**Product:** benchtop UV-visible spectrophotometer with two cell places

**Who and why**
- Teaching, quality-control and biochemistry laboratories measure dark and light-sensitive liquids. They need sample and blank read together, under control of a PC.
- Later we will sell other sample sections. Customers must be able to exchange this section on site, without tools or optical realignment.

**Performance**
- 200 to 1,000 nm, set to 0.1 nm; end to end within 2 s
- Bandwidth selectable from 0.5 to 4 nm over the whole range
- Usable to absorbance 3
- No measuring light on the sample between readings

**Sample space**
- Standard cuvettes: 12.5 x 12.5 x 45 mm, 10 mm path, beam 15 mm above the cell's floor
- Room for 100 mm cells in either beam, and 90 mm free above a standard cuvette for stoppers and tubing
- Holds a 250 ml spill; wiped with 70% ethanol

**Size and handling**
- At most 500 wide, 800 deep and 400 mm high, with the compartment open or shut
- At most 35 kg
- Compartment opens with one hand, at most 15 N; any lock for exchanging sections needs at most 60 N

**Environment and connections**
- Indoor bench, 15 to 35 C
- 100 to 240 V through an IEC 60320 C14 inlet; IEC 61010-1
- USB type B to the PC; USB type A, 3.5 mm jack and six-pole mini-DIN for accessories

**Business**
- 1,000 a year for eight years
- Factory cost at most 4,500 euro; selling price about 12,000 euro

**Our shop**
- An instrument maker with assembly, an optics room and general machining. Regional suppliers offer castings, extrusions, mouldings, printed parts, sheet work, turned and ground parts, springs, rubber, coatings and circuit boards; optics and motors come from catalogues.

## Design

**What the brief demands of the light**

At absorbance 3, one part in 1,000 of the light reaches the detector. If 0.1% stray light comes with it, the reading falls to -log(0.002) = 2.7. Stray light therefore decides the optics. The other cases are a 0.1 nm setting, a 2 s sweep, a joint that users open, and spills.

**Decisions**

1. **Flash lamp.** A deuterium and tungsten pair burns continuously and needs a shutter to spare the sample. A 5 W xenon flash module covers the range alone and is dark between flashes.

2. **Two monochromators in series.** The second stage filters the first one's stray light. Each has a 1,200 lines/mm grating and a 180 mm collimator. One stage disperses about 833/180 = 4.6 nm/mm, two about 2.3.

3. **Stages stacked, 60 mm apart.** One stage takes 211 mm from collimator post to slit, and the relay optics 112 mm. Side by side that makes 534 mm, over the 500 mm limit. One behind the other, a second 150 mm hood takes the depth from 707 to 857 mm, over 800. Stacked, both gratings share one spindle and one motor, which also saves cost. A black shelf with a foam skirt parts the stages.

4. **Sine arm and ball screw.** A motor straight on the spindle would move about 52 nm a full step. Instead, a flat pusher drives a pin 82.5 mm from the spindle, so wavelength is proportional to travel: 2 x 833 x cos 7.9° / 82.5 = 20 nm/mm. A 4 mm lead gives 0.4 nm a full step and 0.0125 nm at 32 microsteps. The sweep takes 40 mm, or 300 rpm on average over 2 s; a 0.5 mm lead would need 2,400. The 5 N load asks 5 x 4/2π = 3.2 N mm, plus nut friction, of a 260 N mm motor.

5. **One pair of jaws for every slit.** Two 1 mm stainless jaws cross all four slit positions. A brass cam spreads them from 0.02 to 2.5 mm. Dispersion is lowest at 1,000 nm, about 1.84 nm/mm, so the widest band there is 4.6 nm. At 200 nm, 0.5 nm needs a 0.22 mm slit.

6. **Aluminium bench from 16 mm tooling plate.** A casting needs a pattern, stress relief and more milling; tooling plate is flat as bought. Quotes for both must confirm that it costs less. Posts of 6061 stand on M4 screws from below. Over 10 K the 180 mm focal distance grows 0.04 mm. In a cone 25 mm wide at 180 mm that blurs the image by 0.006 mm, far below 0.22, so focus needs no low-expansion metal. Wavelength does drift: the 84 mm of aluminium between motor post and spindle outgrows the steel screw by 84 x 10 x 0.000012 = 0.01 mm, or 0.2 nm. The drive must therefore find zero order again as the room warms or cools. The front base carries less and is pocketed to 8 mm, which saves about 2.6 kg.

7. **Engine behind, sample module in front.** A single housing would be lighter but could not be exchanged. The light crosses the joint as a parallel beam, so a small sideways shift does not defocus it. Two pins 376 mm apart locate the module, one in a hole and one in a slot that takes up pitch error. The 7.94 mm noses have 0.06 mm of play in 8 mm.

8. **One lever, two hooks.** Separate hand screws would clamp unevenly. Here one shaft turns both hooks over sprung strike pins, which pull 80 N each. At friction 0.12 the hand needs 2 x 80 x (tan 14° + 0.12) x 42/70 = 35 N, plus the detents. The lamp's supply loops through the module's plug, so an undocked engine cannot flash.

9. **Compartment sized by long cells and tubing.** A splitter makes two beams, 90 mm apart, each with its own silicon photodiode. The walls stand 224 mm apart, about 220 between screw heads. Above a cuvette 108 mm stays free, even under the lid's runners. Cuvettes stand 17 mm out of their holders for the fingers.

10. **Sliding lid.** A hinged lid 258 mm long would stand about 590 mm high. This one slides back 200 mm and stays within 352 mm. With the lid back, the front door pulls off its magnets.

11. **Spill tray with cones.** The accessory plate stands on four seats that pass through the tray. Cones round them let it fill 8 mm deep: 216 x 250 x 8 mm, less the cones, is 0.4 litres.

**Making 1,000 a year**

- **Covers, lid, deck, door:** PC-ABS, injection-moulded. Eight years spread each mould over 8,000 pieces, and tabs, bosses and grooves come with the shape. Walls are 3 mm with 1° of draft.
- **Spill tray:** HDPE, thermoformed on a one-sided tool, which costs less than a mould; 3° of draft, holes drilled afterwards.
- **Bases, posts, carrier, holders:** milled from plate, with round inside corners and drilled or reamed holes.
- **Round cells, housings, pins:** turned from bar. The spindle's seats are ground for its bearings.
- **Hood, panels, liner, tray:** laser-cut, folded where needed. The hood's walls are welded in, then painted matt black.
- **Grille:** punched, with its burr toward the dust filter.
- **Seals:** die-cut foam and silicone.
- **Bought:** lamp, gratings, mirrors, lenses, filters, photodiodes, motors, ball screw, slit rails, bearings, 24 V supply, inlet, connectors and fasteners.

**Assembly, from the light path outwards**

1. Fit feet and bearing housing to the engine base. Build the grating table on the bench and lower it in.
2. Add the wavelength drive, shelf, upper grating, collimators, slit block, baffles, mirrors and lamp.
3. Lay in the wires; screw down the welded hood.
4. Fit latch, front panel, electronics and rear panel; wire and earth them.
5. With a looped test plug in the docking socket, align by the lamp's own light through the hood's open ends. Wear UV-blocking glasses and run on a 24 V bench supply, mains unplugged: its terminals are still uncovered. Close the hatches; fit covers and lever.
6. Build the module: docking posts, liner with lenses and detectors, front, splitter and mirror, rear panel, covers.
7. Add spill tray, plate with holders, lid and door.
8. Grease the hooks, dock, lock, test earthing and calibrate.

**Check against the brief**

| Target | Verdict |
|---|---|
| 500 x 800 x 400 mm, open or shut | Met: 445 x 707 x 352 with lever, door, rocker and grip |
| 35 kg | Met: 30.8 kg |
| 200 to 1,000 nm | Drive reaches 1,110 nm; signal at both ends to be tested |
| 0.1 nm setting | 0.0125 nm a microstep; accuracy to be tested |
| Sweep in 2 s | To be tested |
| Bandwidth 0.5 to 4 nm | Wide end met, 4.6 nm at worst; narrow end to be tested |
| Absorbance 3 | To be tested |
| Dark between readings | Met: the lamp flashes only when triggered, and the filter wheel's fourth place is a shutter |
| Sample and blank together | Met: two beams, two detectors |
| Standard cuvette | Met: 12.8 mm pocket, beam 15 mm above its floor |
| 100 mm cells; 90 mm above | Met: about 220 and 108 mm |
| 250 ml spill | Met: 0.4 litres |
| Ethanol wiping | To be tested on the coatings, and on the PC-ABS lid, deck and door: alcohol can stress-crack them, and their plastic must change if it does |
| Compartment, 15 N | Lid estimated 7 N, to be tested; front door estimated 24 N, missed: two of its four magnets must go, 24 x 2/4 = 12 N, if it then still shuts out light |
| Lock, 60 N | Estimated 50 N greased, 80 N dry, a miss; to be tested |
| Exchange without tools | Met: one lever |
| No realignment | To be tested |
| 15 to 35 C | Focus shift allowed for; 0.2 nm drift to be zeroed out; to be tested |
| Mains and IEC 61010-1 | C14 inlet and wide-range supply fitted; earth bond, insulation, heating, spills and UV with the lid open to be tested |
| USB and accessory sockets | Met: an opening for each; the USB sockets come on the circuit boards |
| 4,500 euro | Not costed, so open: all pieces and assembly must be priced before release; the shared spindle, shared jaws, tooling plate and thermoformed tray are meant to serve it |

**Weak spots**

- Without grease on the hooks the lever may need 80 N, a miss. The ramps must be greased at service. The lever's grip must also move from 70 to 100 mm off the shaft: 80 x 70/100 = 56 N dry, too near 60 to count as met until measured.
- Lifted at its middle, the docked instrument opens at the top beyond about 2 x 80 x 0.03 = 4.8 N m. Engine and module must be carried apart, by the finger pockets in their bases. Someone will still lift them docked: the strike pins meet solid stops after 0.6 mm, and the whole latch, with its shaft, bearing blocks and the posts' screws, must be sized and load-tested to carry a hanging half.
- Sliding the module on its rubber feet takes an estimated 90 to 110 N. Slicker feet under the module must be tried before release.
- Changing the lamp means taking off the lever, the engine's right cover and the right hatch, then unscrewing the lamp's post from below.

**Next**

The model below does not have these changes yet.

1. Latch: calculate it, strengthen what falls short, then hang-test it. Holds up release.
2. Lever: redraw it, check the finger room above the bench and measure the pull without grease. Holds up release.
3. Door: try it on the first instrument. Holds up release, though empty magnet seats may stay.
4. Module feet: try slicker ones. Holds up release.

design.py (build123d, millimetres) builds the pieces and their assembly, and ends with product, the parts list, where each made piece names the folder of its shop programs. Its other words: bodies: what moves as one, the first standing still; joins: how the copies of a body hold; joints: a tree, each at 0 in the pose drawn; stops: copies that meet at the end of a range; couples: gears, screws, belts and cables; followers: pushed along until they touch; springs: their two ends; order: each copy with the way it comes from, and how far; show: about six seconds of the product at work; bends: pressed aside as the other moves; yearly: how many are made in a year; spec: the ratings, loads, sizes and flows of such a product; harnesses: wires and cables with their ends, holds and runs, cut to length. Part 1 of 4:

FILE: design.py
"""Modular double-beam UV-Vis spectrophotometer: an engine at the rear, a sample module docked in front."""
from functools import partial
from math import asin, cos, degrees, radians, sin, sqrt, tan

from build123d import *


CUT = Mode.SUBTRACT
UP, DOWN = (Align.CENTER, Align.CENTER, Align.MIN), (Align.CENTER, Align.CENTER, Align.MAX)
PITCH = {2: 0.4, 3: 0.5, 4: 0.7, 5: 0.8, 8: 1.25}
FINE = 0.25  # pitch of the M3 adjusters
CLEAR = {2: 2.4, 3: 3.4, 4: 4.5}
HEAD_BORE = {2: 4.2, 3: 6.5, 4: 8.5}
CLINCH_HOLE = 4.2
TIGHT = 0.02  # a pressed dowel's hole is reamed so much under its size


def ring_of(radius, count, start=90):
    return [(radius * cos(radians(start + 360 * k / count)), radius * sin(radians(start + 360 * k / count))) for k in range(count)]


# Covers
HALF, DEPTH, HEIGHT, SKIRT = 210, 700, 345, 8
WALL, DRAFT, GAP = 3, 1, 0.3
ROOT_R, BLEND_R = WALL / 2, 0.8  # inside corners between walls, and where room is short
MODULE_ROOM = 1.2  # under the module's top, for the scatter of the tall side covers and liner walls
SIDE_GATE_Z = 200  # the side covers' gate marks lie in the gap between engine and module
SEAM, MODULE_REAR, ENGINE_FRONT = 38, 480, 485
MODULE_TOP, ENGINE_TOP, TOP_EDGE, RIM = 331, 261, 6, 12
BOW = 10  # the front bulges by this much
HANDHOLD_W, HANDHOLD_TOP, MODULE_HAND, ENGINE_HAND = 142, 31, 256, 594
VENT, GRILLE = (77, 434, 70, 142), (71, 440, 45, 167)
GRILLE_SCREWS = [(y, z) for y in (100, 255, 410) for z in (52, 160)]
GRILLE_X, MESH_HOLE, MESH_PITCH, MESH_COUNT = -199, 4, 5.5, (64, 12)
POCKET, PORT_WELL, PORT_Z = (515, 657, 177, 217), (521, 588, 184, 210), 194
POCKET_DEEP, POCKET_SLOPE, WELL_DEEP, VENT_DEEP = 8, 30, 16.5, 8
USB_Y, JACK_Y, DIN_Y, PINHOLE_Y, PORT_MOUTH = 573, 555, 537, 526, -191
LIGHT_X, LIGHT_Z, LIGHT_W, LIGHT_H = 192, 291, 24, 4.5  # a little inboard, to clear the corner's wall
LIGHT_SCREWS, LIGHT_SEAT = [(0, -15), (0, 15)], 18
TAB_X, MODULE_TABS, ENGINE_TABS = 190, (70, 160, 350, 425), (507, 683)
TOP_TABS, TAB_HOLE, TAB_T = (-110, 110), 14, 2.5

# Lid, door and compartment
LID_X, LID_HALF, LID_REAR, LID_TRAVEL, DECK_REAR = -12, 134, 280, 200, 435
DOOR_SILL, DOOR_PROUD = 66, 3
RAIL_X, RAIL_NOSE = LID_HALF - 4.2, 15  # the deck's rails taper at the rear, where the lid's tail runs back on
RAIL_NOTCH = (RAIL_X + 1.3, RAIL_X - 1.8, 2.5)  # one unbroken guiding face through the lid's skirts
LID_RELIEF_Y, LID_RELIEF = DECK_REAR - LID_TRAVEL - 2, 0.5  # the open lid's tail clears the white top
GRIP_Y, GRIP_W, GRIP_H = 60, 86, 7
LINER_HALF, LINER_FRONT, LINER_BACK, LINER_END, LINER_T = 112, 22, 280, 300, 1.5
LINER_TOP, DECK_UNDER = MODULE_TOP - TOP_EDGE, MODULE_TOP - WALL
DECK_SCREW_X, DECK_SCREW_Y = 122, (55, 160, 265)
DECK_SCREWS = [(s * DECK_SCREW_X, y) for s in (-1, 1) for y in DECK_SCREW_Y]
DECK_PEGS = [(x, 420) for x in (-110, 0, 110)]
RUNNER_X, RUNNER_Y, RUNNER_PITCH, RUNNER_T, LID_DETENT = 95, 52, 28, 9, 10.5
RUNNER_SCREWS = [(s * RUNNER_X, RUNNER_Y + t * RUNNER_PITCH / 2) for s in (-1, 1) for t in (-1, 1)]
FRONT_FIX_Z, SURROUND_FIX, MAGNET_X = (100, 300), 146, 123
MAGNETS = [(s * MAGNET_X, z) for s in (-1, 1) for z in FRONT_FIX_Z]
LINER_FOOT_X, LINER_FOOT_Y, BACK_SCREWS = 123, (50, 125, 265), [(292, 70), (292, 290)]

# Bases and panels
BASE_HALF, BASE_UNDER, BASE_WEB, BASE_TOP, SCREW_SEAT = 197, 20, 28, 36, 32
PANEL_T, MODULE_PANEL, FRONT_PANEL, REAR_PANEL = 2, 475, 490, 695  # inner faces
PANEL_SCREWS = [(x, 28) for x in (-130, -20, 110)]
ENGINE_FEET = [(x, y) for x in (-165, 165) for y in (504, 681)]
MODULE_FEET = [(x, y) for x in (-165, 165) for y in (100, 461)]
EDGE_BREAK = 0.3  # on the edges of the bases and the rear panel that a hand meets; cut but not drawn
SIDE_RAIL, MODULE_RIBS = 48, [140, 245, 355]
FINGER_W, FINGER_DEEP, FINGER_LIP = 110, 36, 6  # pockets under the bases, behind the handholds
HOOD, HOOD_TOP, HOOD_T, HOOD_FOOT = (-146, 191, 530, 680), 199, 1.5, 15
HATCH, HATCH_T, HATCH_SCREWS = (-75, 75, 0, 153), 2, [(x, y) for x in (-67.5, 67.5) for y in (10, 76, 146)]
OPENING = (-60, 60, 10, 143)  # in the hood's ends, to the lamp and the adjusters
HOOD_SCREWS = [(x, y) for y in (HOOD[2] - 8, HOOD[3] + 8) for x in (-100, 130)]
GASKET_T, GASKET_ROOM, FEED_X, FEED_W, FEED_H = 3, 2, 45, 16, 14
SEAL_W, SEAL_H, FEED_Z = FEED_W + 2, FEED_H + 1, BASE_TOP + FEED_H / 2
TRAY, TRAY_TOP, TRAY_T = (-188, 102), 210, 1.5
TRAY_SCREWS = [(x, 199) for x in (-150, 70)]
SUPPLY_AT, SUPPLY_HOLES = (50, 592), [(x, y) for x in (-38.5, 38.5) for y in (-52.5, 52.5)]
INLET_AT, EARTH_AT, CONNECTOR_AT, CONNECTOR_SCREWS = (160, 230), (125, 215), (-70, 180), [(-24, 0), (24, 0)]
EARTH_SEATS = (REAR_PANEL, REAR_PANEL - 6.7)  # the inlet's earth lies first, under a washer and nut of its own, as IEC 61010-1 asks
CONTROLLER_AT, CONTROLLER_SIZE = (-75, 619), (120, 148)
CONTROLLER_HOLES = [(x, y) for x in (-54, 54) for y in (-68, 68)]
USB_B_X = -34
PORT_BOARD_AT, PORT_BOARD_SIZE, PORT_BOARD_HOLES = (-172, 554), (36, 88), [(-8, -37), (-8, 37), (11, 37)]
DETECTOR_SIZE, DETECTOR_TOP, STATUS_SIZE = (50, 100), 22, (24, 40)

# Double Littrow monochromator
FOCAL, SLIT_X, AXIS_Y, MIDDLE_Z, STAGE, OFFSET = 180, 72, 637, 120, 30, 25
GRATING_X, RELAY_X, BEAM_X = SLIT_X - 0.4 * FOCAL, SLIT_X + FOCAL / 2, SLIT_X + 0.3 * FOCAL
COLLIMATOR_X = SLIT_X - FOCAL - 0.8  # off the axis, the slits come to focus a little further away
STAGE_Z = (MIDDLE_Z - STAGE, MIDDLE_Z + STAGE)
ENTRANCE_Z, EXIT_Z = STAGE_Z[0] - OFFSET, STAGE_Z[1] + OFFSET
BEAM_Z = EXIT_Z + 3
# An optic and its cell: three screws pull the cell onto three fine adjusters, which tilt it and focus it by up to the gap
LARGE = dict(d=50, t=8, floor=9, gap=2.5, bore=14, screw=16, pull=ring_of(20, 3, 270), push=ring_of(20, 3, 290))
SMALL = dict(d=25, t=5, floor=6, gap=1, bore=7, screw=12, pull=ring_of(10.5, 3, 270), push=ring_of(10.5, 3, 310))
GRATING = dict(SMALL, t=6)
SPLITTER = dict(SMALL, d=38, t=2, pull=[(0, -14), (-9, 13), (9, 13)], push=[(0, -22), (-13, 19), (13, 19)])
MOUNT_T, PULL_SEAT, ADJUSTER_L, BEAM_SLOT = 10, -6.5, 12, 8
CARRIER_X = GRATING["t"] + GRATING["floor"] + GRATING["gap"]
CARRIER_SCREWS = [(CARRIER_X + MOUNT_T / 2, y) for y in (-12, 8)]
SINE_ARM, ANGLE, SCAN, LEAD = 82.5, 20, 56, 4  # 20 nm a millimetre with 1200 lines a millimetre
OVERRUN = 0.5  # the drive scans through zero order, whose peak is the wavelength datum
SCAN_AT = SINE_ARM * sin(radians(ANGLE))
ARM_Z, ARM_T, SPRING_ARM, SPRING_Z = 38, 8, 30, 51
DRIVE_Y, DRIVE_Z, GUIDE, GUIDE_L, PUSHER_T = AXIS_Y - 79, 61, 26, 82, 16
NUT_D, NUT_FLANGE, NUT_SCREWS, BUSH_D, BUSH_L = 16, 4, [(-11, 0), (11, 0)], 15, 24  # ball nut 8 x 4, linear ball bush LM8
SPRING_ANCHOR, HOME_AT, HOME_PITCH = (-112, AXIS_Y - 28), (GRATING_X + 14.2, AXIS_Y - 45), 9.5
BEARING_SEAT, HOUSING_D = 16, 30
SPINDLE_ENDS, ARM_SEAT, JOURNAL = (BEARING_SEAT - 3, ARM_Z + ARM_T - 0.5), 8.03, 8.005  # 8 k5 for the bearings
SLIT_MAX, SLIT_MIN, RAILS_Z, RAIL_L, CARRIAGE_X = 2.5, 0.02, (80, 139), 66, 13.5
CAM_Z, CAM_L, CAM_W, CAM_NOSE, CAM_STOP, STOP_D = 101, 14.5, 11.95, 5, 9.8, 2.5  # at its narrowest the cam lets the jaws rest on their lands
JAW_SCREWS = [(CARRIAGE_X + 4 * s, z + 6 * s) for z in RAILS_Z for s in (-1, 1)]
JAW_ENDS, JAW_BEVEL, JAW_LAND, JAW_W, JAW_EAR, JAW_EYE = (ENTRANCE_Z - 5, EXIT_Z + 5), 30, 4, 21, 24, 11.5
JAW_TRAVEL = (SLIT_MAX - SLIT_MIN) / 2
RAIL_GROOVE, RAIL_SUNK, RAIL_SCREWS = 18, 7.5, [(-30, 0), (30, 0)]
WHEEL_AT, WHEEL_D, FILTER_R, WHEEL_STOP, WHEEL_PIN = (20, EXIT_Z - 15), 64, 25, 17, 45
NEMA8 = [(x, y) for x in (-8, 8) for y in (-8, 8)]
NEMA17 = [(x, y) for x in (-15.5, 15.5) for y in (-15.5, 15.5)]
LAMP_SCREWS, SNOUT_FLANGE = [(-16, 0), (16, 0)], 3.5
TUBE_SEAT, TUBE_END, TUBE_BORE = HOOD[2], 480.3, 24.2
SHELF_Z, BAFFLE_T, SKIRT_T, BULKHEAD_T = MIDDLE_Z + 1, 1, 3, 12
SHELF_FEET, SHELF_WIRES, BULKHEAD_WIRES = [(-105, 594), (-95, 666), (50, 666), (62, 544)], (55, 582), (572, 100)
HOUSE, HOUSE_TOP, HOUSE_FEET = (SLIT_X + 14.8, 156, 613.5, 668), BASE_TOP + 45 + BAFFLE_T, [(96, 658), (146, 622)]

# Latch
SHAFT_Y, SHAFT_Z, SHAFT_BORE, SHAFT_ENDS, CROSS_SEAT = 507, 145, 12, (-205, 230), 10
SHAFT_D = SHAFT_BORE - 0.05
LEVER_X, LEVER_W, LEVER_HUB, LEVER_SCREW, SWING = 212, 23, 30, 11, 90
LATCH_WINDOW = (489, 530, 93, 174)
POST_X, POST_T, DOCK_T, HOOK_T, REACH, DETENT_R = 179, 18, 16, 8, 42, 16
PIN_X, PIN_Z, PAD_Z, PIN_SLOT = POST_X + POST_T / 2, 115, 235, 10.4  # hard seats below and above the hooks
STRIKE_D, STRIKE_PLAY, SLIDE_D, SLIDE_ENDS, STRIKE_SPRING = 8, 0.6, 12, (-15, 9), 17  # sprung strikes, 80 N each
OVER_CENTRE, HOOK_RAMP = 4, 14
HOOK_X = POST_X - GAP - HOOK_T / 2
BLOCK_SCREWS, HOOK_STOP = [(0, 103), (0, 163)], (12.5, 110)

# Sample beams
BEAM_Y = (90, 180)  # sample, reference
PORT_SCREWS, PORT_D, LENS_CELL_T, HOUSING_L = [(-16.5, 0), (16.5, 0)], 39, 6, 36
PLATE_Y, PLATE_SIZE, PLATE_T = 135, (150, 150), 8
PLATE_PINS, PLATE_SCREWS = [(-55, 50), (55, 40)], [(-55, -30), (55, -30)]
PLATE_RAISE, SPILL_H, SPILL_T, SPILL_CONE = 12, 30, 2, 10  # the plate stands on four seats, above the spill tray
SPILL = (-LINER_HALF, LINER_HALF, LINER_FRONT - PLATE_Y, LINER_BACK - PLATE_Y)
HOLDER, LEAD_IN, HOLDER_SCREWS = 22, 0.8, [(-6, 0), (6, 0)]
CELL_POCKET, CELL_DEPTH, CELL_Z = 12.8, 28, BEAM_Z - 15  # standard 12.5 mm cuvette, beam 15 above its floor
RELIEF_D, RELIEFS = 4.5, [(x, y) for x in (-5.2, 5.2) for y in (-5.2, 5.2)]  # free the cuvette's corners
LEAF_Z, LEAF_T, LEAF_W, LEAF_R, LEAF_HOLE = 140, 0.5, 7, 2.5, 3.2
LEAF_LINE = [(-5, LEAF_T / 2), (26, LEAF_T / 2), (38, -5.6), (46, 0.5)]


def upright(x, y, heading):
    """A vertical face that looks toward the heading; its y is the height above the bench."""
    a = radians(heading)
    return Plane((x, y, 0), (-sin(a), cos(a), 0), (cos(a), sin(a), 0))


def behind(mirror, x, y, heading):
    """The face of the post that carries a mirror in its cell."""
    return upright(x, y, heading).offset(-mirror["t"] - mirror["floor"] - mirror["gap"])


# Posts stand on a base, on two M4 screws: width, thickness, top, screw pitch; and their front faces
POST = {"collimator": (58, MOUNT_T, 178, 40), "relay": (36, MOUNT_T, 138, 24), "fold": (36, MOUNT_T, 191, 24), "lamp": (44, 8, 87, 30),
        "motor": (62, 8, 84, 30), "slit": (RAIL_L, 14, 184, 48), "latch": (34, POST_T, 172, 22), "dock": (30, DOCK_T, PAD_Z + 8, 18),
        "splitter": (40, MOUNT_T, 203, 24), "mirror": (48, MOUNT_T, 203, 32)}
FACE = {"collimator": behind(LARGE, COLLIMATOR_X, AXIS_Y, 0), "relay": behind(SMALL, RELAY_X, AXIS_Y, 180),
        "fold": behind(SMALL, BEAM_X, AXIS_Y, 225), "lamp": upright(BEAM_X, AXIS_Y - 0.3 * FOCAL, 90),
        "motor": upright(GRATING_X - 2 + OVERRUN - GUIDE_L, DRIVE_Y + 9, 0), "slit": upright(SLIT_X + 0.5, AXIS_Y, 180),
        "splitter": behind(SPLITTER, BEAM_X, BEAM_Y[1], 135), "mirror": behind(LARGE, BEAM_X, BEAM_Y[0], 135)}
LATCH_FACES = [upright(s * PIN_X + POST_T / 2, SHAFT_Y, 0) for s in (1, -1)]
DOCK_FACES = [upright(s * PIN_X + DOCK_T / 2, MODULE_PANEL - 15, 0) for s in (1, -1)]
HOOD_ENDS = {s: Plane((HOOD[s > 0], (HOOD[2] + HOOD[3]) / 2, BASE_TOP), (0, s, 0), (s, 0, 0)) for s in (1, -1)}
DOCK_FRONT = MODULE_PANEL - POST["dock"][0]
MOTOR_AT, STRIKE_AT = (-9, DRIVE_Z), (SHAFT_Y - REACH - MODULE_PANEL + 15, SHAFT_Z)


def post_feet(name, faces=None):
    _, t, _, pitch = POST[name]
    return [tuple(f.from_local_coords((s * pitch / 2, 0, -t / 2)))[:2] for f in faces or [FACE[name]] for s in (-1, 1)]


def shifted(points, by):
    return [(x + by[0], y + by[1]) for x, y in points]


LINER_FEET = [(LID_X + s * LINER_FOOT_X, y) for s in (-1, 1) for y in LINER_FOOT_Y]
HOME_SCREWS = shifted([(0, -HOME_PITCH / 2), (0, HOME_PITCH / 2)], HOME_AT)


# ---------------------------------------------------------------- features

def at(points, z=0, plane=Plane.XY, flip=False):
    """Places on a plane, looking along its normal or against it."""
    return [plane.location * Location((x, y, z), (180 * flip, 0, 0)) for x, y in points]


def aim(point, way):
    return Plane(point, z_dir=way).location


def block(x0, x1, y0, y1, z0, z1, mode=Mode.ADD):
    with Locations(((x0 + x1) / 2, (y0 + y1) / 2, (z0 + z1) / 2)):
        Box(abs(x1 - x0), abs(y1 - y0), abs(z1 - z0), mode=mode)


def disc(d, z0, z1, points=((0, 0),), mode=Mode.ADD):
    with Locations(*at(points, z0)):
        Cylinder(d / 2, z1 - z0, align=UP, mode=mode)


def drill(places, d, depth):
    with Locations(*places):
        Cylinder(d / 2, depth, align=DOWN, mode=CUT)


def tap(places, m, depth):
    """A blind thread, drilled three pitches deeper."""
    drill(places, m, depth)
    drill(places, m - PITCH[m], depth + 3 * PITCH[m])


def outline(*corners):
    """A face from corners (x, y) or (x, y, radius)."""
    with BuildSketch(mode=Mode.PRIVATE) as sketch:
        Polygon(*[c[:2] for c in corners], align=None)
        for x, y, r in (c for c in corners if c[2:] and c[2]):
            fillet(sketch.vertices().sort_by_distance((x, y, 0))[0], r)
    return sketch.face()


def oblong(x0, x1, y0, y1, r=0, inset=0):
    x0, x1, y0, y1, r = x0 + inset, x1 - inset, y0 + inset, y1 - inset, r and max(r - inset, 0.8)
    return outline((x0, y0, r), (x1, y0, r), (x1, y1, r), (x0, y1, r))


def prism(face, z0, z1, taper=0, mode=Mode.ADD):
    """The face, drawn from z0 to z1 and narrowing by the taper."""
    face = face if (face.normal_at().Z > 0) == (z1 > z0) else -face
    return extrude(Pos(0, 0, z0) * face, abs(z1 - z0), taper=taper, mode=mode)


def blended(room, r=BLEND_R):
    """A moulding's hollow, with its inside corners rounded."""
    return room.fillet(r, max((f for f in room.faces() if f.normal_at().Z > 0.5), key=lambda f: f.area).edges())


def round_root(part, z, r=ROOT_R):
    """Rounds the corner where a recess stands out from the back of the wall at z."""
    backs = part.faces().filter_by(Plane.XY).filter_by_position(Axis.Z, z - 0.01, z + 0.01)
    fillet([e for back in backs for wire in back.inner_wires() for e in wire.edges()], r)


def bosses(points, root, tip, d=6.5, pilot=2.3):
    """Drafted screw bosses that hang from a wall."""
    high = root - tip
    with Locations(*at(points, tip)):
        Cone(d / 2, d / 2 + high / 80, high, align=UP)
        Cone(pilot / 2, pilot / 2 - high / 100, high, align=UP, mode=CUT)


def flange(a, b, high, t):
    """A flange folded up at the edge a-b of a sheet that lies to the left of it; inner radius t."""
    a, along = Vector(a), Vector(b) - Vector(a)
    out = along.normalized().cross(Vector(0, 0, 1))
    with BuildSketch(Plane(a, out, -along), mode=Mode.PRIVATE) as section:
        with Locations((0, 2 * t)):
            Circle(2 * t)
            Circle(t, mode=CUT)
        Rectangle(2 * t, 2 * t, align=Align.MIN, mode=Mode.INTERSECT)
        with Locations((t, 2 * t)):
            Rectangle(t, high - 2 * t, align=Align.MIN)
    extrude(section.sketch, along.length, dir=along.normalized())


def turned(*profile):
    """A body of revolution about z from (diameter, z) corners."""
    revolve(Plane.XZ * outline(*[(d / 2, z) for d, z in profile]), Axis.Z)


# ---------------------------------------------------------------- moulded covers

def side_body(y0, y1, top, hand, room, inset=0):
    """A side cover's solid form: x runs rearward, y up, z outward."""
    a, b = hand - HANDHOLD_W / 2 - inset, hand + HANDHOLD_W / 2 + inset
    y0, y1, low, top = y0 + inset, y1 - inset, SKIRT + inset, top - TOP_EDGE - room - inset
    with BuildPart(mode=Mode.PRIVATE) as body:
        prism(outline((y0, low, 1), (a, low, 1), (a, HANDHOLD_TOP + inset, 6 + inset), (b, HANDHOLD_TOP + inset, 6 + inset),
                      (b, low, 1), (y1, low, 1), (y1, top, 1), (y0, top, 1)), -RIM, -inset, DRAFT)
    return body.part


MODULE_SIDE = (SEAM + GAP, MODULE_REAR, MODULE_TOP, MODULE_HAND, MODULE_ROOM)
ENGINE_SIDE = (ENGINE_FRONT, DEPTH, ENGINE_TOP, ENGINE_HAND, GAP)


def side_cover(side, tabs):
    (y0, y1, top, hand, room), seat = side, TAB_X - HALF
    with BuildPart(mode=Mode.PRIVATE) as cover:
        add(side_body(*side))
        chamfer(cover.faces().sort_by(Axis.Z)[-1].edges(), 0.6)
        add(blended(side_body(*side, WALL)), mode=CUT)
        prism(oblong(hand - HANDHOLD_W / 2, hand + HANDHOLD_W / 2, -10, HANDHOLD_TOP, 6, -2.5), 0, -3, 45, CUT)
        block(y0 + 10, y1 - 10, top - TOP_EDGE - 2, top - WALL - room, -RIM, 2.2 - RIM)  # tongue
        for y in tabs:  # slotted tabs that lie under the base
            tab = oblong(y - 6, y + 6, BASE_UNDER - 2, BASE_UNDER)
            prism(tab, seat + 4, -WALL, -0.6)
            prism(tab, seat + 4, seat - 4)
            prism(oblong(y - 0.9, y + 0.9, SKIRT + 1, BASE_UNDER - 1), -RIM, -1, -0.6)  # rib
            block(y - 2.25, y + 2.25, BASE_UNDER - 2, BASE_UNDER, seat - 4, seat + 2.25, CUT)
    return cover.part


def make_module_right_cover():
    return side_cover(MODULE_SIDE, MODULE_TABS)


def vent_outline(grow, tail=0):
    y0, y1, z0, z1 = VENT
    return outline((y0 - grow, z0 - grow, 8 + grow), (y1 + grow + tail, z0 - grow, 1), (y1 + grow + tail, z1 + grow, 1), (y0 - grow, z1 + grow, 16 + grow))


def vent_bevel(grow=0):
    return loft([vent_outline(8 + grow, 11), Pos(0, 0, -VENT_DEEP) * vent_outline(grow)], mode=Mode.PRIVATE)


def make_module_left_cover():
    with BuildPart() as cover:
        add(side_cover(MODULE_SIDE, MODULE_TABS))
        loft([Pos(0, 0, -WALL) * vent_outline(9, 10), Pos(0, 0, -HALF - GRILLE_X) * vent_outline(2)])
        round_root(cover, -WALL)
        add(vent_bevel(), mode=CUT)
        prism(vent_outline(0), -VENT_DEEP, -RIM, mode=CUT)
        bosses(GRILLE_SCREWS, -WALL, -HALF - GRILLE_X)
        mirror(about=Plane.XY, mode=Mode.REPLACE)
    return cover.part


def make_engine_right_cover():
    with BuildPart() as cover:
        add(side_cover(ENGINE_SIDE, ENGINE_TABS))
        prism(oblong(*LATCH_WINDOW, 2), 0, -WALL, mode=CUT)
        prism(oblong(*LATCH_WINDOW, 2, -1.5), 0, -2, 45, CUT)
    return cover.part


def make_engine_left_cover():
    with BuildPart() as cover:
        add(side_cover(ENGINE_SIDE, ENGINE_TABS))
        prism(oblong(*POCKET, 10, -2), -WALL, -POCKET_DEEP - WALL, POCKET_SLOPE)
        prism(oblong(*PORT_WELL, 4, -2.5), -POCKET_DEEP - 2, -WELL_DEEP - 2, 3)
        round_root(cover, -WALL)
        round_root(cover, -POCKET_DEEP - WALL, BLEND_R)
        for recess in ((oblong(*POCKET, 10), 0, -POCKET_DEEP, POCKET_SLOPE), (oblong(*PORT_WELL, 4), -POCKET_DEEP, -WELL_DEEP, 3)):
            prism(*recess, CUT)
            fillet(cover.faces(Select.LAST).sort_by(Axis.Z)[0].edges(), ROOT_R)
        block(USB_Y - 8.5, USB_Y + 8.5, PORT_Z - 0.8, PORT_Z + 8.2, -19, -16, CUT)  # passes a USB type A overmould, 16 x 8
        disc(10.5, -19, -16, [(JACK_Y, PORT_Z + 2.5)], CUT)  # the body of a 3.5 mm plug
        disc(14.5, -19, -16, [(DIN_Y, PORT_Z + 6.5)], CUT)  # the body of a mini-DIN plug
        disc(2.5, -19, -16, [(PINHOLE_Y, PORT_Z + 3)], CUT)
        mirror(about=Plane.XY, mode=Mode.REPLACE)
    return cover.part


def top_cover(y0, y1, ends):
    """A top cover, its face at z = 0, with grooves for the side covers' tongues and tabs for the panels."""
    with BuildPart(mode=Mode.PRIVATE) as cover:
        prism(oblong(-HALF, HALF, y0, y1), -TOP_EDGE, 0, DRAFT)
        fillet([e for e in cover.faces().sort_by(Axis.Z)[-1].edges() if e.center().Y > SEAM + 5], 2.5)
        add(blended(prism(oblong(-HALF, HALF, y0, y1, 0, WALL), -TOP_EDGE, -WALL, mode=Mode.PRIVATE)), mode=CUT)
        for x in (s * (HALF - RIM + d) for s in (-1, 1) for d in (-1.1, 3.3)):
            block(x - 0.8, x + 0.8, y0 + 8, y1 - 8, -TOP_EDGE, -WALL)
        for y, out in ends:
            for x in TOP_TABS:
                block(x - 7, x + 7, y, y + out * TAB_T, -20, -TOP_EDGE)
            drill([aim((x, y + out * WALL, -TAB_HOLE), (0, out, 0)) for x in TOP_TABS], CLEAR[3], WALL)
    return cover.part


def make_engine_top():
    return top_cover(ENGINE_FRONT, DEPTH, [(ENGINE_FRONT + WALL, -1), (DEPTH - WALL, 1)])


def make_module_top():
    seat = LID_HALF + GAP
    with BuildPart() as cover:
        add(top_cover(SEAM + GAP, MODULE_REAR, [(MODULE_REAR - WALL, 1)]))
        block(LID_X - seat - WALL, LID_X + seat + WALL, SEAM + 1, DECK_REAR + GAP + WALL, -TOP_EDGE, -WALL)
        block(LID_X - seat, LID_X + seat, 0, DECK_REAR + GAP, -WALL, 0, CUT)  # seat of the deck
        block(LID_X - LINER_HALF, LID_X + LINER_HALF, 0, LINER_BACK, -TOP_EDGE, 0, CUT)
        drill(at(shifted(DECK_SCREWS, (LID_X, 0))), CLEAR[3], TOP_EDGE)
        drill(at(shifted(DECK_PEGS, (LID_X, 0))), 3.2, TOP_EDGE)
    return cover.part


def bowed(face, back, inset):
    """A drafted outline closed by the bowed front: x across, y up, z forward."""
    middle, half = (SKIRT + MODULE_TOP) / 2, (MODULE_TOP - SKIRT) / 2
    radius = (half ** 2 + BOW ** 2) / (2 * BOW)
    with BuildPart(mode=Mode.PRIVATE) as body:
        prism(face, -back, 5, DRAFT)
        with Locations((0, middle, -radius)):
            Cylinder(radius - inset, 4 * HALF, rotation=(0, 90, 0), mode=Mode.INTERSECT)
    return body.part


def surround_body(inset=0):
    return bowed(oblong(-HALF + inset, HALF - inset, SKIRT + inset, MODULE_TOP - inset, 4.5 - inset), SEAM, inset)


def door_notch(grow):
    return oblong(LID_X - LID_HALF, LID_X + LID_HALF, DOOR_SILL, 2 * HEIGHT, 13, -GAP - grow)


def make_front_surround():
    with BuildPart() as hollow:
        add(surround_body(WALL))
        prism(door_notch(WALL + 0.5), 5, -LINER_FRONT, DRAFT, CUT)  # return wall round the door
        fillet([e for e in hollow.edges(Select.NEW) if e.center().Y < LINER_TOP], ROOT_R)
        fillet(hollow.faces().filter_by(GeomType.CYLINDER).sort_by(SortBy.AREA)[-1].edges() - hollow.faces(Select.LAST).filter_by(GeomType.BSPLINE).edges(), BLEND_R)
    with BuildPart() as inside:
        bosses([(LID_X + s * SURROUND_FIX, z) for s in (-1, 1) for z in FRONT_FIX_Z], 0, -LINER_FRONT)
        bosses(shifted(LIGHT_SCREWS, (LIGHT_X, LIGHT_Z)), 0, -LIGHT_SEAT)
        add(surround_body(WALL / 2), mode=Mode.INTERSECT)
    with BuildPart() as surround:
        add(surround_body())
        fillet(surround.faces().filter_by(GeomType.CYLINDER).sort_by(SortBy.AREA)[-1].edges(), 3)
        add(hollow.part, mode=CUT)
        add(inside.part)
        prism(door_notch(0.5), 5, -LINER_FRONT, DRAFT, CUT)
        block(LID_X - LID_HALF - GAP, LID_X + LID_HALF + GAP, LINER_TOP, HEIGHT, -SEAM, -LINER_FRONT, CUT)
        prism(Pos(LIGHT_X, LIGHT_Z) * oblong(-LIGHT_W / 2, LIGHT_W / 2, -LIGHT_H / 2, LIGHT_H / 2, 1.5, -0.3), 0, -11, DRAFT, CUT)
    return surround.part


def door_body(inset=0):
    x, low, top = LID_HALF - inset, DOOR_SILL + inset, HEIGHT - inset
    return bowed(outline((-x, low, 13 - inset), (x, low, 13 - inset), (x, top, 8 - inset), (-x, top, 8 - inset)), LINER_FRONT, inset - DOOR_PROUD)


def make_door():
    with BuildPart() as seats:  # for the magnets
        bosses(MAGNETS, 3, -LINER_FRONT, 9, 5.4)
        add(door_body(WALL / 2), mode=Mode.INTERSECT)
    with BuildPart() as door:
        add(door_body())
        fillet(door.faces().filter_by(GeomType.CYLINDER).sort_by(SortBy.AREA)[-1].edges(), 4)
        add(blended(door_body(WALL)), mode=CUT)
        add(seats.part)
        disc(6.1, -LINER_FRONT, 3 - LINER_FRONT, MAGNETS, CUT)
    return door.part


def lid_body(inset=0):
    radius = (GRIP_W ** 2 / 4 + GRIP_H ** 2) / (2 * GRIP_H)
    with BuildPart(mode=Mode.PRIVATE) as grip:
        with Locations((0, GRIP_Y, HEIGHT + GRIP_H - radius)):
            Sphere(radius - inset, rotation=(0, 90, 0))
        split(bisect_by=Plane((0, GRIP_Y + inset, HEIGHT), z_dir=(0, 1, -0.05)))
        if inset:
            fillet(grip.faces().filter_by(GeomType.PLANE).edges(), ROOT_R)
        split(bisect_by=Plane.XY.offset(HEIGHT - inset - 1))
    with BuildPart(mode=Mode.PRIVATE) as body:
        prism(oblong(-LID_HALF, LID_HALF, LINER_FRONT + GAP, LID_REAR, 0, inset), MODULE_TOP, HEIGHT - inset, DRAFT)
        fillet(body.faces().sort_by(Axis.Z)[-1].edges().filter_by(Axis.Y), 7 - inset)
        if inset:
            ends = body.faces().sort_by(Axis.Y)
            fillet([e for end in (ends[0], ends[-1]) for e in end.edges().sort_by(Axis.Z)[1:]], ROOT_R)
        add(grip.part)
    return body.part


def make_lid():
    with BuildPart() as lid:
        add(lid_body())
        add(lid_body(WALL), mode=CUT)
        for s in (-1, 1):
            block(s * RAIL_NOTCH[0], s * RAIL_NOTCH[1], 0, DEPTH, MODULE_TOP, MODULE_TOP + RAIL_NOTCH[2], CUT)
        block(-LID_HALF, LID_HALF, LID_RELIEF_Y, LID_REAR, MODULE_TOP, MODULE_TOP + LID_RELIEF, CUT)
        bosses(RUNNER_SCREWS, HEIGHT - WALL, DECK_UNDER - GAP)
    return lid.part


def make_deck():
    shut, back = RUNNER_Y - RUNNER_PITCH / 2 - 3.3, RUNNER_Y + RUNNER_PITCH / 2 + 3.3 + LID_TRAVEL  # the lid's bosses stop here
    with BuildPart() as deck:
        prism(oblong(-LID_HALF, LID_HALF, LINER_FRONT + GAP, DECK_REAR, 1), DECK_UNDER, MODULE_TOP)
        prism(oblong(-RUNNER_X - 5, RUNNER_X + 5, shut, back, 2), DECK_UNDER, MODULE_TOP, mode=CUT)
        block(7 - RUNNER_X, RUNNER_X - 7, 0, shut, DECK_UNDER, MODULE_TOP, CUT)
        for x in (-RAIL_X, RAIL_X):
            side = [(1, LINER_FRONT + 1), (1, DECK_REAR - RAIL_NOSE), (0.3, DECK_REAR - 1)]
            prism(outline(*[(x + u, y) for u, y in side], *[(x - u, y) for u, y in side[::-1]]), MODULE_TOP, MODULE_TOP + 2, 2)
        with Locations(*at(DECK_SCREWS, MODULE_TOP)):
            CounterSinkHole(CLEAR[3] / 2, 3.36, counter_sink_angle=90)
        drill(at([(RUNNER_X + LID_DETENT, RUNNER_Y)], MODULE_TOP), 1.8, WALL)  # detent
        disc(3, LINER_TOP, DECK_UNDER, DECK_PEGS)
    return deck.part


def make_runner():
    with BuildPart() as runner:
        prism(oblong(-6, 15.5, -22, 22, 3), -RUNNER_T, 0)
        drill(at([(0, -RUNNER_PITCH / 2), (0, RUNNER_PITCH / 2)]), 3.2, RUNNER_T)
        drill(at([(LID_DETENT, 0)]), 4, RUNNER_T)
    return runner.part


def make_light_pipe():
    with BuildPart() as pipe:
        prism(oblong(-LIGHT_W / 2 - 1, LIGHT_W / 2 + 1, -20, 20, 3), -2, 0)
        prism(oblong(-LIGHT_W / 2, LIGHT_W / 2, -LIGHT_H / 2, LIGHT_H / 2, 1.5), 0, LIGHT_SEAT - 5.5, DRAFT)
        disc(7, -4.5, -2, LIGHT_SCREWS)
        drill(at(LIGHT_SCREWS), 3.2, 4.5)
    return pipe.part


# ---------------------------------------------------------------- bases

ENGINE_POST_FEET = [p for n in ("collimator", "relay", "fold", "lamp", "motor", "slit") for p in post_feet(n)] + post_feet("latch", LATCH_FACES)
MODULE_POST_FEET = post_feet("splitter") + post_feet("mirror") + post_feet("dock", DOCK_FACES)


def tab_points(tabs):
    return [(s * TAB_X, y) for s in (1, -1) for y in tabs]


def post_screw_holes(points):
    drill(at(points, BASE_TOP), CLEAR[4], BASE_TOP)
    disc(HEAD_BORE[4], 0, SCREW_SEAT, points, CUT)


def finger_pockets(hand):
    """The fingers pass under a base's edge and hook into these."""
    return [oblong(*sorted((s * (BASE_HALF - FINGER_DEEP), s * (BASE_HALF - FINGER_LIP))), hand - FINGER_W / 2, hand + FINGER_W / 2, 9) for s in (1, -1)]


def module_pockets():
    """The module's base is lightened between its side rails and ribs."""
    edges = [LINER_FRONT + 8, *MODULE_RIBS, MODULE_PANEL - 8]
    return finger_pockets(MODULE_HAND) + [oblong(SIDE_RAIL - BASE_HALF, BASE_HALF - SIDE_RAIL, a + 3, b - 3, 9) for a, b in zip(edges, edges[1:])]


def base_plate(y0, y1, pockets, feet, tabs):
    prism(oblong(-BASE_HALF, BASE_HALF, y0, y1, 3), BASE_UNDER, BASE_TOP)
    for face in pockets:
        prism(face, BASE_UNDER, BASE_WEB, mode=CUT)
    tap(at(feet, BASE_UNDER, flip=True), 5, 12)
    tap(at(tab_points(tabs), BASE_UNDER, flip=True), 4, 11)


def make_engine_base():
    with BuildPart() as base:
        base_plate(FRONT_PANEL, REAR_PANEL, finger_pockets(ENGINE_HAND), ENGINE_FEET, ENGINE_TABS)
        post_screw_holes(ENGINE_POST_FEET)
        drill(at([(GRATING_X, AXIS_Y)], BASE_TOP), HOUSING_D, BASE_TOP)
        drill(at([SPRING_ANCHOR], BASE_TOP), 3, 8)
        tap(at(HOOD_SCREWS + SHELF_FEET + HOUSE_FEET, BASE_TOP), 4, 10)
        tap(at(HOME_SCREWS, BASE_TOP), 2, 7)
        tap(at(PANEL_SCREWS, -FRONT_PANEL, Plane.XZ) + at(PANEL_SCREWS, -REAR_PANEL, Plane.XZ, True), 4, 8)
    return base.part


def make_module_base():
    with BuildPart() as base:
        base_plate(LINER_FRONT, MODULE_PANEL, module_pockets(), MODULE_FEET, MODULE_TABS)
        post_screw_holes(MODULE_POST_FEET)
        drill(at(shifted(PLATE_PINS + PLATE_SCREWS, (LID_X, PLATE_Y)), BASE_TOP), 8, BASE_TOP)
        drill(at(LINER_FEET, BASE_TOP), 4, BASE_TOP)
        tap(at(PANEL_SCREWS, -MODULE_PANEL, Plane.XZ, True), 4, 7)
    return base.part


# ---------------------------------------------------------------- sheet metal

def panel(top, docks):
    """An end panel: x across, y up, z forward."""
    prism(oblong(-BASE_HALF, BASE_HALF, SKIRT, top - WALL - 0.5, 2), 0, PANEL_T)
    disc(CLEAR[4], 0, PANEL_T, PANEL_SCREWS, CUT)
    disc(CLINCH_HOLE, 0, PANEL_T, [(x, top - TAB_HOLE) for x in TOP_TABS], CUT)
    if docks:  # openings for the hooks, the pins, the pads and the connector
        for x in (-BASE_HALF, BASE_HALF):
            prism(oblong(x - 29, x + 29, 86, 172, 3), 0, PANEL_T, mode=CUT)
            prism(oblong(x - 17, x + 17, PAD_Z - 8, PAD_Z + 8, 3), 0, PANEL_T, mode=CUT)
        prism(Pos(*CONNECTOR_AT) * oblong(-18.5, 18.5, -6, 6, 1), 0, PANEL_T, mode=CUT)
        disc(CLEAR[3], 0, PANEL_T, shifted(CONNECTOR_SCREWS, CONNECTOR_AT), CUT)


def make_engine_front_panel():
    with BuildPart() as sheet:
        panel(ENGINE_TOP, True)
        disc(31, 0, PANEL_T, [(BEAM_X, BEAM_Z)], CUT)
        disc(CLEAR[3], 0, PANEL_T, TRAY_SCREWS, CUT)
    return sheet.part


def make_engine_rear_panel():
    with BuildPart() as sheet:
        panel(ENGINE_TOP, False)
        disc(CLEAR[3], 0, PANEL_T, TRAY_SCREWS, CUT)
        disc(4, 0, PANEL_T, [EARTH_AT], CUT)
        with BuildSketch():
            with Locations(INLET_AT):
                RectangleRounded(47.5, 27.5, 1)  # IEC 60320 C14 inlet with switch
            with Locations((CONTROLLER_AT[0] + USB_B_X, TRAY_TOP + 13.5)):
                RectangleRounded(17, 16, 1)  # USB type B
            with Locations((-25, 232), (-25, 70)), GridLocations(10, 1, 13, 1):  # vents, out of line with the mains terminals
                SlotOverall(28, 3, rotation=90)
        extrude(amount=PANEL_T, mode=CUT)
    return sheet.part


def make_module_rear_panel():
    with BuildPart() as sheet:
        panel(MODULE_TOP, True)
        disc(20, 0, PANEL_T, [(BEAM_X, BEAM_Z)], CUT)
    return sheet.part


def make_tray():
    t, (x0, x1) = TRAY_T, TRAY
    y0, y1 = FRONT_PANEL + 2 * t, REAR_PANEL - 2 * t
    with BuildPart() as tray:
        prism(outline((x0, 504), (-174, 504, 3), (-174, y0), (-125, y0), (-125, 524, 6), (5, 524, 6), (5, y0), (x1, y0), (x1, y1), (x0, y1)), 0, t)
        for a, b in (((-174, y0), (-125, y0)), ((5, y0), (x1, y0)), ((x1, y1), (x0, y1))):
            flange(a, b, 18, t)
        disc(CLINCH_HOLE, 0, t, shifted(CONTROLLER_HOLES, CONTROLLER_AT) + shifted(PORT_BOARD_HOLES, PORT_BOARD_AT), CUT)
        disc(CLEAR[3], 0, t, shifted(SUPPLY_HOLES, SUPPLY_AT), CUT)
        drill(at([(x, TRAY_TOP - z) for x, z in TRAY_SCREWS], 0, Plane.XZ), CLINCH_HOLE, DEPTH)
        mirror(about=Plane.XY, mode=Mode.REPLACE)
    return tray.part


def make_right_liner():
    """A side wall of the compartment: x runs rearward, y up, z outward."""
    t = LINER_T
    front, low, top = LINER_FRONT + 2 * t, BASE_TOP + 2 * t, LINER_TOP - 2 * t
    with BuildPart() as wall:
        block(front, LINER_END, low, top, 0, t)
        flange((front, top - 3), (front, low + 3), 42, t)
        flange((LINER_END, top), (front + 3, top), 20, t)
        flange((front + 3, low), (LINER_END, low), 17, t)
        for y in BEAM_Y:
            disc(22, 0, t, [(y, BEAM_Z)], CUT)
            disc(CLEAR[3], 0, t, shifted(PORT_SCREWS, (y, BEAM_Z)), CUT)
        disc(CLEAR[3], 0, t, BACK_SCREWS, CUT)
        drill([aim((LINER_FRONT, z, SURROUND_FIX - LINER_HALF), (-1, 0, 0)) for z in FRONT_FIX_Z], CLEAR[3], t)
        drill([aim((y, LINER_TOP, DECK_SCREW_X - LINER_HALF), (0, 1, 0)) for y in DECK_SCREW_Y], CLINCH_HOLE, t)
        drill([aim((y, BASE_TOP, LINER_FOOT_X - LINER_HALF), (0, -1, 0)) for y in LINER_FOOT_Y], CLEAR[4], t)
    return wall.part


def make_left_liner():
    return mirror(make_right_liner(), Plane.XY)


def make_back_liner():
    t, x = LINER_T, LINER_HALF - 2 * LINER_T
    with BuildPart() as wall:
        block(-x, x, BASE_TOP, LINER_TOP, 0, t)
        flange((x, BASE_TOP), (x, LINER_TOP), LINER_END - LINER_BACK, t)
        flange((-x, LINER_TOP), (-x, BASE_TOP), LINER_END - LINER_BACK, t)
        drill([aim((LINER_HALF, z, y - LINER_BACK), (1, 0, 0)) for y, z in BACK_SCREWS], CLINCH_HOLE, 2 * LINER_HALF)
    return wall.part


def make_grille():
    y0, y1, z0, z1 = VENT
    with BuildPart() as grille:
        prism(oblong(*GRILLE), 0, 1)
        disc(CLEAR[3], 0, 1, GRILLE_SCREWS, CUT)
        with Locations(((y0 + y1) / 2, (z0 + z1) / 2)), GridLocations(MESH_PITCH, MESH_PITCH, *MESH_COUNT):
            Box(MESH_HOLE, MESH_HOLE, 4, mode=CUT)
    return grille.part


def make_optics_hood():
    """The top and both ends; the walls are TIG-welded in all round, light-tight."""
    t, (x0, x1, y0, y1), high = HOOD_T, HOOD, HOOD_TOP - BASE_TOP
    end = Plane((x0, (y0 + y1) / 2, high), (0, -1, 0), (1, 0, 0))
    x0, x1 = x0 + 2 * t, x1 - 2 * t
    with BuildPart() as hood:
        block(x0, x1, y0, y1, 0, t)
        flange((x1, y0), (x1, y1), high - GAP, t)
        flange((x0, y1), (x0, y0), high - GAP, t)
        extrude(end * oblong(*OPENING, 8), 2 * HALF, (1, 0, 0), mode=CUT)
        drill(at(HATCH_SCREWS, 0, end, True), CLINCH_HOLE, 2 * HALF)
        mirror(about=Plane.XY, mode=Mode.REPLACE)
    return hood.part


def hood_wall(*gaps):
    """A wall on its foot flange: x across, y up, z outward from its inner face."""
    t, (x0, x1, *_) = HOOD_T, hood_inside()
    low, top, ends = BASE_TOP + 2 * t, HOOD_TOP - t, [x0, *gaps, x1]
    prism(outline((x0, low), (x1, low), (x1, top, t), (x0, top, t)), 0, t)
    for a, b in zip(ends[::2], ends[1::2]):
        flange((a, low), (b, low), HOOD_FOOT, t)
    drill([aim((x, BASE_TOP, HOOD[2] + t - y), (0, -1, 0)) for x, y in HOOD_SCREWS[:2]], 5.5, t)


def make_hood_front():
    with BuildPart() as wall:
        hood_wall(FEED_X - FEED_W / 2, FEED_X + FEED_W / 2)
        prism(oblong(FEED_X - FEED_W / 2, FEED_X + FEED_W / 2, 0, BASE_TOP + FEED_H, 3), 0, HOOD_T, mode=CUT)
        disc(TUBE_BORE, 0, HOOD_T, [(BEAM_X, BEAM_Z)], CUT)
        block(POST_X - 2, HALF, 0, HOOD_TOP, 6.5, HOOD_FOOT, CUT)  # clears the latch post
    return wall.part


def make_hood_rear():
    with BuildPart() as wall:
        hood_wall()
        mirror(about=Plane.XY, mode=Mode.REPLACE)
    return wall.part


def hatch(t):
    with BuildPart(mode=Mode.PRIVATE) as plate:
        prism(oblong(*HATCH, 1.5), 0, t)
        disc(CLEAR[3], 0, t, HATCH_SCREWS, CUT)
    return plate.part


def make_hatch():
    return hatch(HATCH_T)


def hood_inside(gap=0):
    return [v + s * (HOOD_T + gap) for v, s in zip(HOOD, (1, -1, 1, -1))]


def shelf(t, gap, end):
    """The floor of the second stage, notched for the collimator post and slotted for the grating carrier."""
    (x0, _, y0, y1), post_x, half = hood_inside(gap), FACE["collimator"].origin.X + max(gap, 0) / 6, POST["collimator"][0] / 2 + max(gap, 0)
    prism(outline((x0, y0, 2), (end, y0), (end, y1), (x0, y1, 2), (x0, AXIS_Y + half), (post_x, AXIS_Y + half), (post_x, AXIS_Y - half), (x0, AXIS_Y - half)), 0, t)
    slot = [ring_of(r, 1, a)[0] for r, angles in ((33, (-105, -60, -15, 30)), (11, (45, -30, -105))) for a in angles]
    prism(outline(*[(x, y, 3) for x, y in shifted(slot, (GRATING_X, AXIS_Y))]), 0, t, mode=CUT)


def make_stage_shelf():
    with BuildPart() as plate:
        shelf(BAFFLE_T, 3, SLIT_X - 2)
        disc(CLEAR[4], 0, BAFFLE_T, SHELF_FEET, CUT)
        prism(Pos(*SHELF_WIRES) * oblong(-6, 30, -6, 6, 5), 0, BAFFLE_T, mode=CUT)
    return plate.part

def make_lamp_house():
    """Shuts in the white light between the snout and the entrance slit; the slit block and the fold post close its open sides."""
    t, (w, deep, *_) = BAFFLE_T, POST["fold"]
    x0, x1, y0, y1 = HOUSE[0], HOUSE[1] - 2 * t, HOUSE[2] + 2 * t, HOUSE[3] - 2 * t
    a, b, c, d = [tuple(FACE["fold"].from_local_coords((s * (w / 2 + 0.5), 0, z)))[:2] for s, z in ((1, 2 - deep), (1, 0.5), (-1, 0.5), (-1, -deep))]
    with BuildPart() as house:
        prism(outline((x0, y0), (x1, y0), (x1, a[1]), a, b, c, d, (d[0], y1), (x0, y1)), 0, t)
        for p, q in (((x0, y0), (x1, y0)), ((x1, y0), (x1, a[1])), ((d[0], y1), (x0, y1))):
            flange(p, q, HOUSE_TOP - BASE_TOP - GAP, t)
        disc(CLEAR[4], 0, t, HOUSE_FEET, CUT)
        drill([aim((BEAM_X, HOUSE[2], HOUSE_TOP - ENTRANCE_Z), (0, -1, 0))], 9, t)
        mirror(about=Plane.XY, mode=Mode.REPLACE)
    return house.part


def make_front_jaw(stock=0):
    """Lands at both ends are ground with the edge and the cam's face. The jaws are screwed tight land on land, which sets the slit parallel."""
    edge, land, notch, (low, top) = SLIT_MAX / 2, JAW_TRAVEL - stock, CAM_L / 2 - stock, JAW_ENDS
    foot, head, ear = RAILS_Z[0] - 9.5, RAILS_Z[1] + 9.5, [(JAW_EAR, CAM_Z - 6), (JAW_EAR, CAM_Z + 6)]
    with BuildPart() as jaw:
        prism(outline((land, low - JAW_LAND), (9, low - JAW_LAND, 1), (9, foot, 2), (JAW_W, foot, 1), (JAW_W, CAM_Z - 6), *ear, (JAW_W, CAM_Z + 6), (JAW_W, head, 1), (9, head, 1),
                      (9, top + JAW_LAND, 1), (land, top + JAW_LAND), (land, CAM_Z + 9), (notch, CAM_Z + 9), (notch, CAM_Z - 12), (land, CAM_Z - 12)), 0, 1)
        flange(*ear, JAW_EYE + 2.5, 1)
        disc(CLEAR[2], 0, 1, JAW_SCREWS, CUT)
        drill([aim((JAW_EAR + 2, CAM_Z, JAW_EYE), (1, 0, 0))], 1.5, 1)  # the spring pulls in line with the cam
        if not stock:
            with BuildSketch(Plane.XZ.offset(-low)):
                Polygon((0, 0), (edge, 0), (edge + 1 / tan(radians(JAW_BEVEL)), 1), (0, 1), align=None)
            extrude(amount=low - top, mode=CUT)
    return jaw.part


def make_rear_jaw(stock=0):
    return mirror(make_front_jaw(stock), Plane.YZ)


def make_cell_spring():
    """A leaf whose nose reaches through the holder's wall: x across, y up from its screw, z outward."""
    with BuildPart() as leaf:
        with BuildSketch(Plane.YZ):
            with BuildLine():
                FilletPolyline(*LEAF_LINE, radius=LEAF_R + LEAF_T / 2)
            trace(line_width=LEAF_T)
        extrude(amount=LEAF_W / 2, both=True)
        disc(LEAF_HOLE, 0, LEAF_T, mode=CUT)
    return leaf.part


# ---------------------------------------------------------------- seals and spill tray

def make_cable_seal():
    """The wires are laid in through a slit, which the hood squeezes shut."""
    side = [(SEAL_W / 2, 0, 0), (SEAL_W / 2, SEAL_H, 4), (0.75, SEAL_H, 0), (0.75, FEED_H / 2 + 3.5, 0), (3.5, FEED_H / 2 + 3.5, 2.5), (3.5, FEED_H / 2 - 3.5, 3)]
    with BuildPart() as seal:
        prism(outline(*side, *[(-x, y, r) for x, y, r in side[::-1]]), 0, 6)
    return seal.part


def make_hatch_gasket():
    return hatch(GASKET_T)


def make_shelf_skirt():
    """Black foam under the shelf: it wipes the hood's walls and swallows the first stage's zero order."""
    with BuildPart() as skirt:
        shelf(SKIRT_T, -1, SLIT_X + 0.5)
        block(SLIT_X - 2, SLIT_X + 1, AXIS_Y - JAW_W - 1, AXIS_Y + JAW_W + 1, 0, SKIRT_T, CUT)
        disc(8.5, 0, SKIRT_T, SHELF_FEET, CUT)
        disc(4.5, 0, SKIRT_T, [SHELF_WIRES], CUT)
    return skirt.part


def make_bulkhead():
    """Black foam between the slit block and the hood, so that light leaves the stages only by the slits: x runs rearward, y up."""
    w, _, top, _ = POST["slit"]
    with BuildPart() as wall:
        block(*hood_inside(-1)[2:], BASE_TOP, HOOD_TOP - HOOD_T + 1, 0, BULKHEAD_T)
        block(AXIS_Y - w / 2, AXIS_Y + w / 2, 0, top, 0, BULKHEAD_T, CUT)
        disc(6.5, 0, BULKHEAD_T, [BULKHEAD_WIRES], CUT)
    return wall.part


def make_ring(d, bore, high):
    with BuildPart() as ring:
        disc(d, 0, high)
        if bore:
            disc(bore, 0, high, mode=CUT)
    return ring.part


def make_port_seal():
    return make_ring(44, 20, 5)


def make_vent_filter():
    with BuildPart() as mat:
        prism(oblong(*VENT, 1, -5), 0, 3)
    return mat.part


def spill_form(inset=0):
    """The spill tray's solid form; four cones rise from its floor round the plate's seats."""
    with BuildPart(mode=Mode.PRIVATE) as form:
        prism(oblong(*SPILL, 6, 2 * GAP + inset), SPILL_H, inset, 3)
        fillet(form.faces().sort_by(Axis.Z)[0].edges(), 3 - inset)
        with Locations(*at(PLATE_PINS + PLATE_SCREWS, inset)):
            Cone(13 + inset / 2, 9 + inset / 2, SPILL_CONE - SPILL_T, align=UP, mode=CUT)
    return form.part


def make_spill_tray():
    """Holds 0.4 litres, and lifts out once the plate is off."""
    with BuildPart() as tray:
        add(spill_form())
        prism(oblong(*SPILL, 0, 2 * GAP), SPILL_H - SPILL_T, SPILL_H)  # the trimmed rim
        add(spill_form(SPILL_T), mode=CUT)
        fillet(tray.faces().sort_by(Axis.Z)[-1].inner_wires()[0].edges(), 1.9)
        disc(13, 0, SPILL_H, PLATE_PINS + PLATE_SCREWS, CUT)
    return tray.part


# ---------------------------------------------------------------- milled pieces

def post(name):
    """A post's blank with its foot threads: x across, y up, its front face at z = 0."""
    w, t, top, pitch = POST[name]
    block(-w / 2, w / 2, BASE_TOP, top, -t, 0)
    tap([aim((s * pitch / 2, BASE_TOP, -t / 2), (0, -1, 0)) for s in (-1, 1)], 4, 10)


def cell_holes(optic, heights):
    """For each cell, three counterbored holes and three fine threads."""
    for z in heights:
        drill(at(shifted(optic["pull"], (0, z))), CLEAR[3], MOUNT_T)
        disc(HEAD_BORE[3], -MOUNT_T, PULL_SEAT, shifted(optic["pull"], (0, z)), CUT)
        drill(at(shifted(optic["push"], (0, z))), 3, MOUNT_T)


def mirror_post(name, optic, heights):
    with BuildPart(mode=Mode.PRIVATE) as part:
        post(name)
        cell_holes(optic, heights)
    return part.part


def make_collimator_post():
    return mirror_post("collimator", LARGE, STAGE_Z)


def make_relay_post():
    return mirror_post("relay", SMALL, [MIDDLE_Z])


def make_mirror_post():
    return mirror_post("mirror", LARGE, [BEAM_Z])


def make_fold_post():
    with BuildPart() as part:
        add(mirror_post("fold", SMALL, [ENTRANCE_Z, EXIT_Z]))
        prism(oblong(3, 30, MIDDLE_Z - 12, MIDDLE_Z + 12, 8), 0, -10, mode=CUT)  # lets the relay beam by
    return part.part


def make_splitter_post():
    with BuildPart() as part:
        add(mirror_post("splitter", SPLITTER, [BEAM_Z]))
        prism(oblong(-10, 30, BEAM_Z - BEAM_SLOT, BEAM_Z + BEAM_SLOT, 6), 0, -MOUNT_T, mode=CUT)  # the sample beam passes at 45 degrees
    return part.part


def make_splitter_cell():
    floor, top = SPLITTER["floor"], SPLITTER["floor"] + SPLITTER["t"]
    with BuildPart() as cell:
        prism(oblong(-23, 24.5, -27, 25, 4), 0, top)
        disc(SPLITTER["d"] + 0.2, floor, top, mode=CUT)
        prism(oblong(-17, 22, -BEAM_SLOT, BEAM_SLOT, 5.5), 0, top, mode=CUT)
        disc(3, 0, floor, SPLITTER["pull"], CUT)
    return cell.part
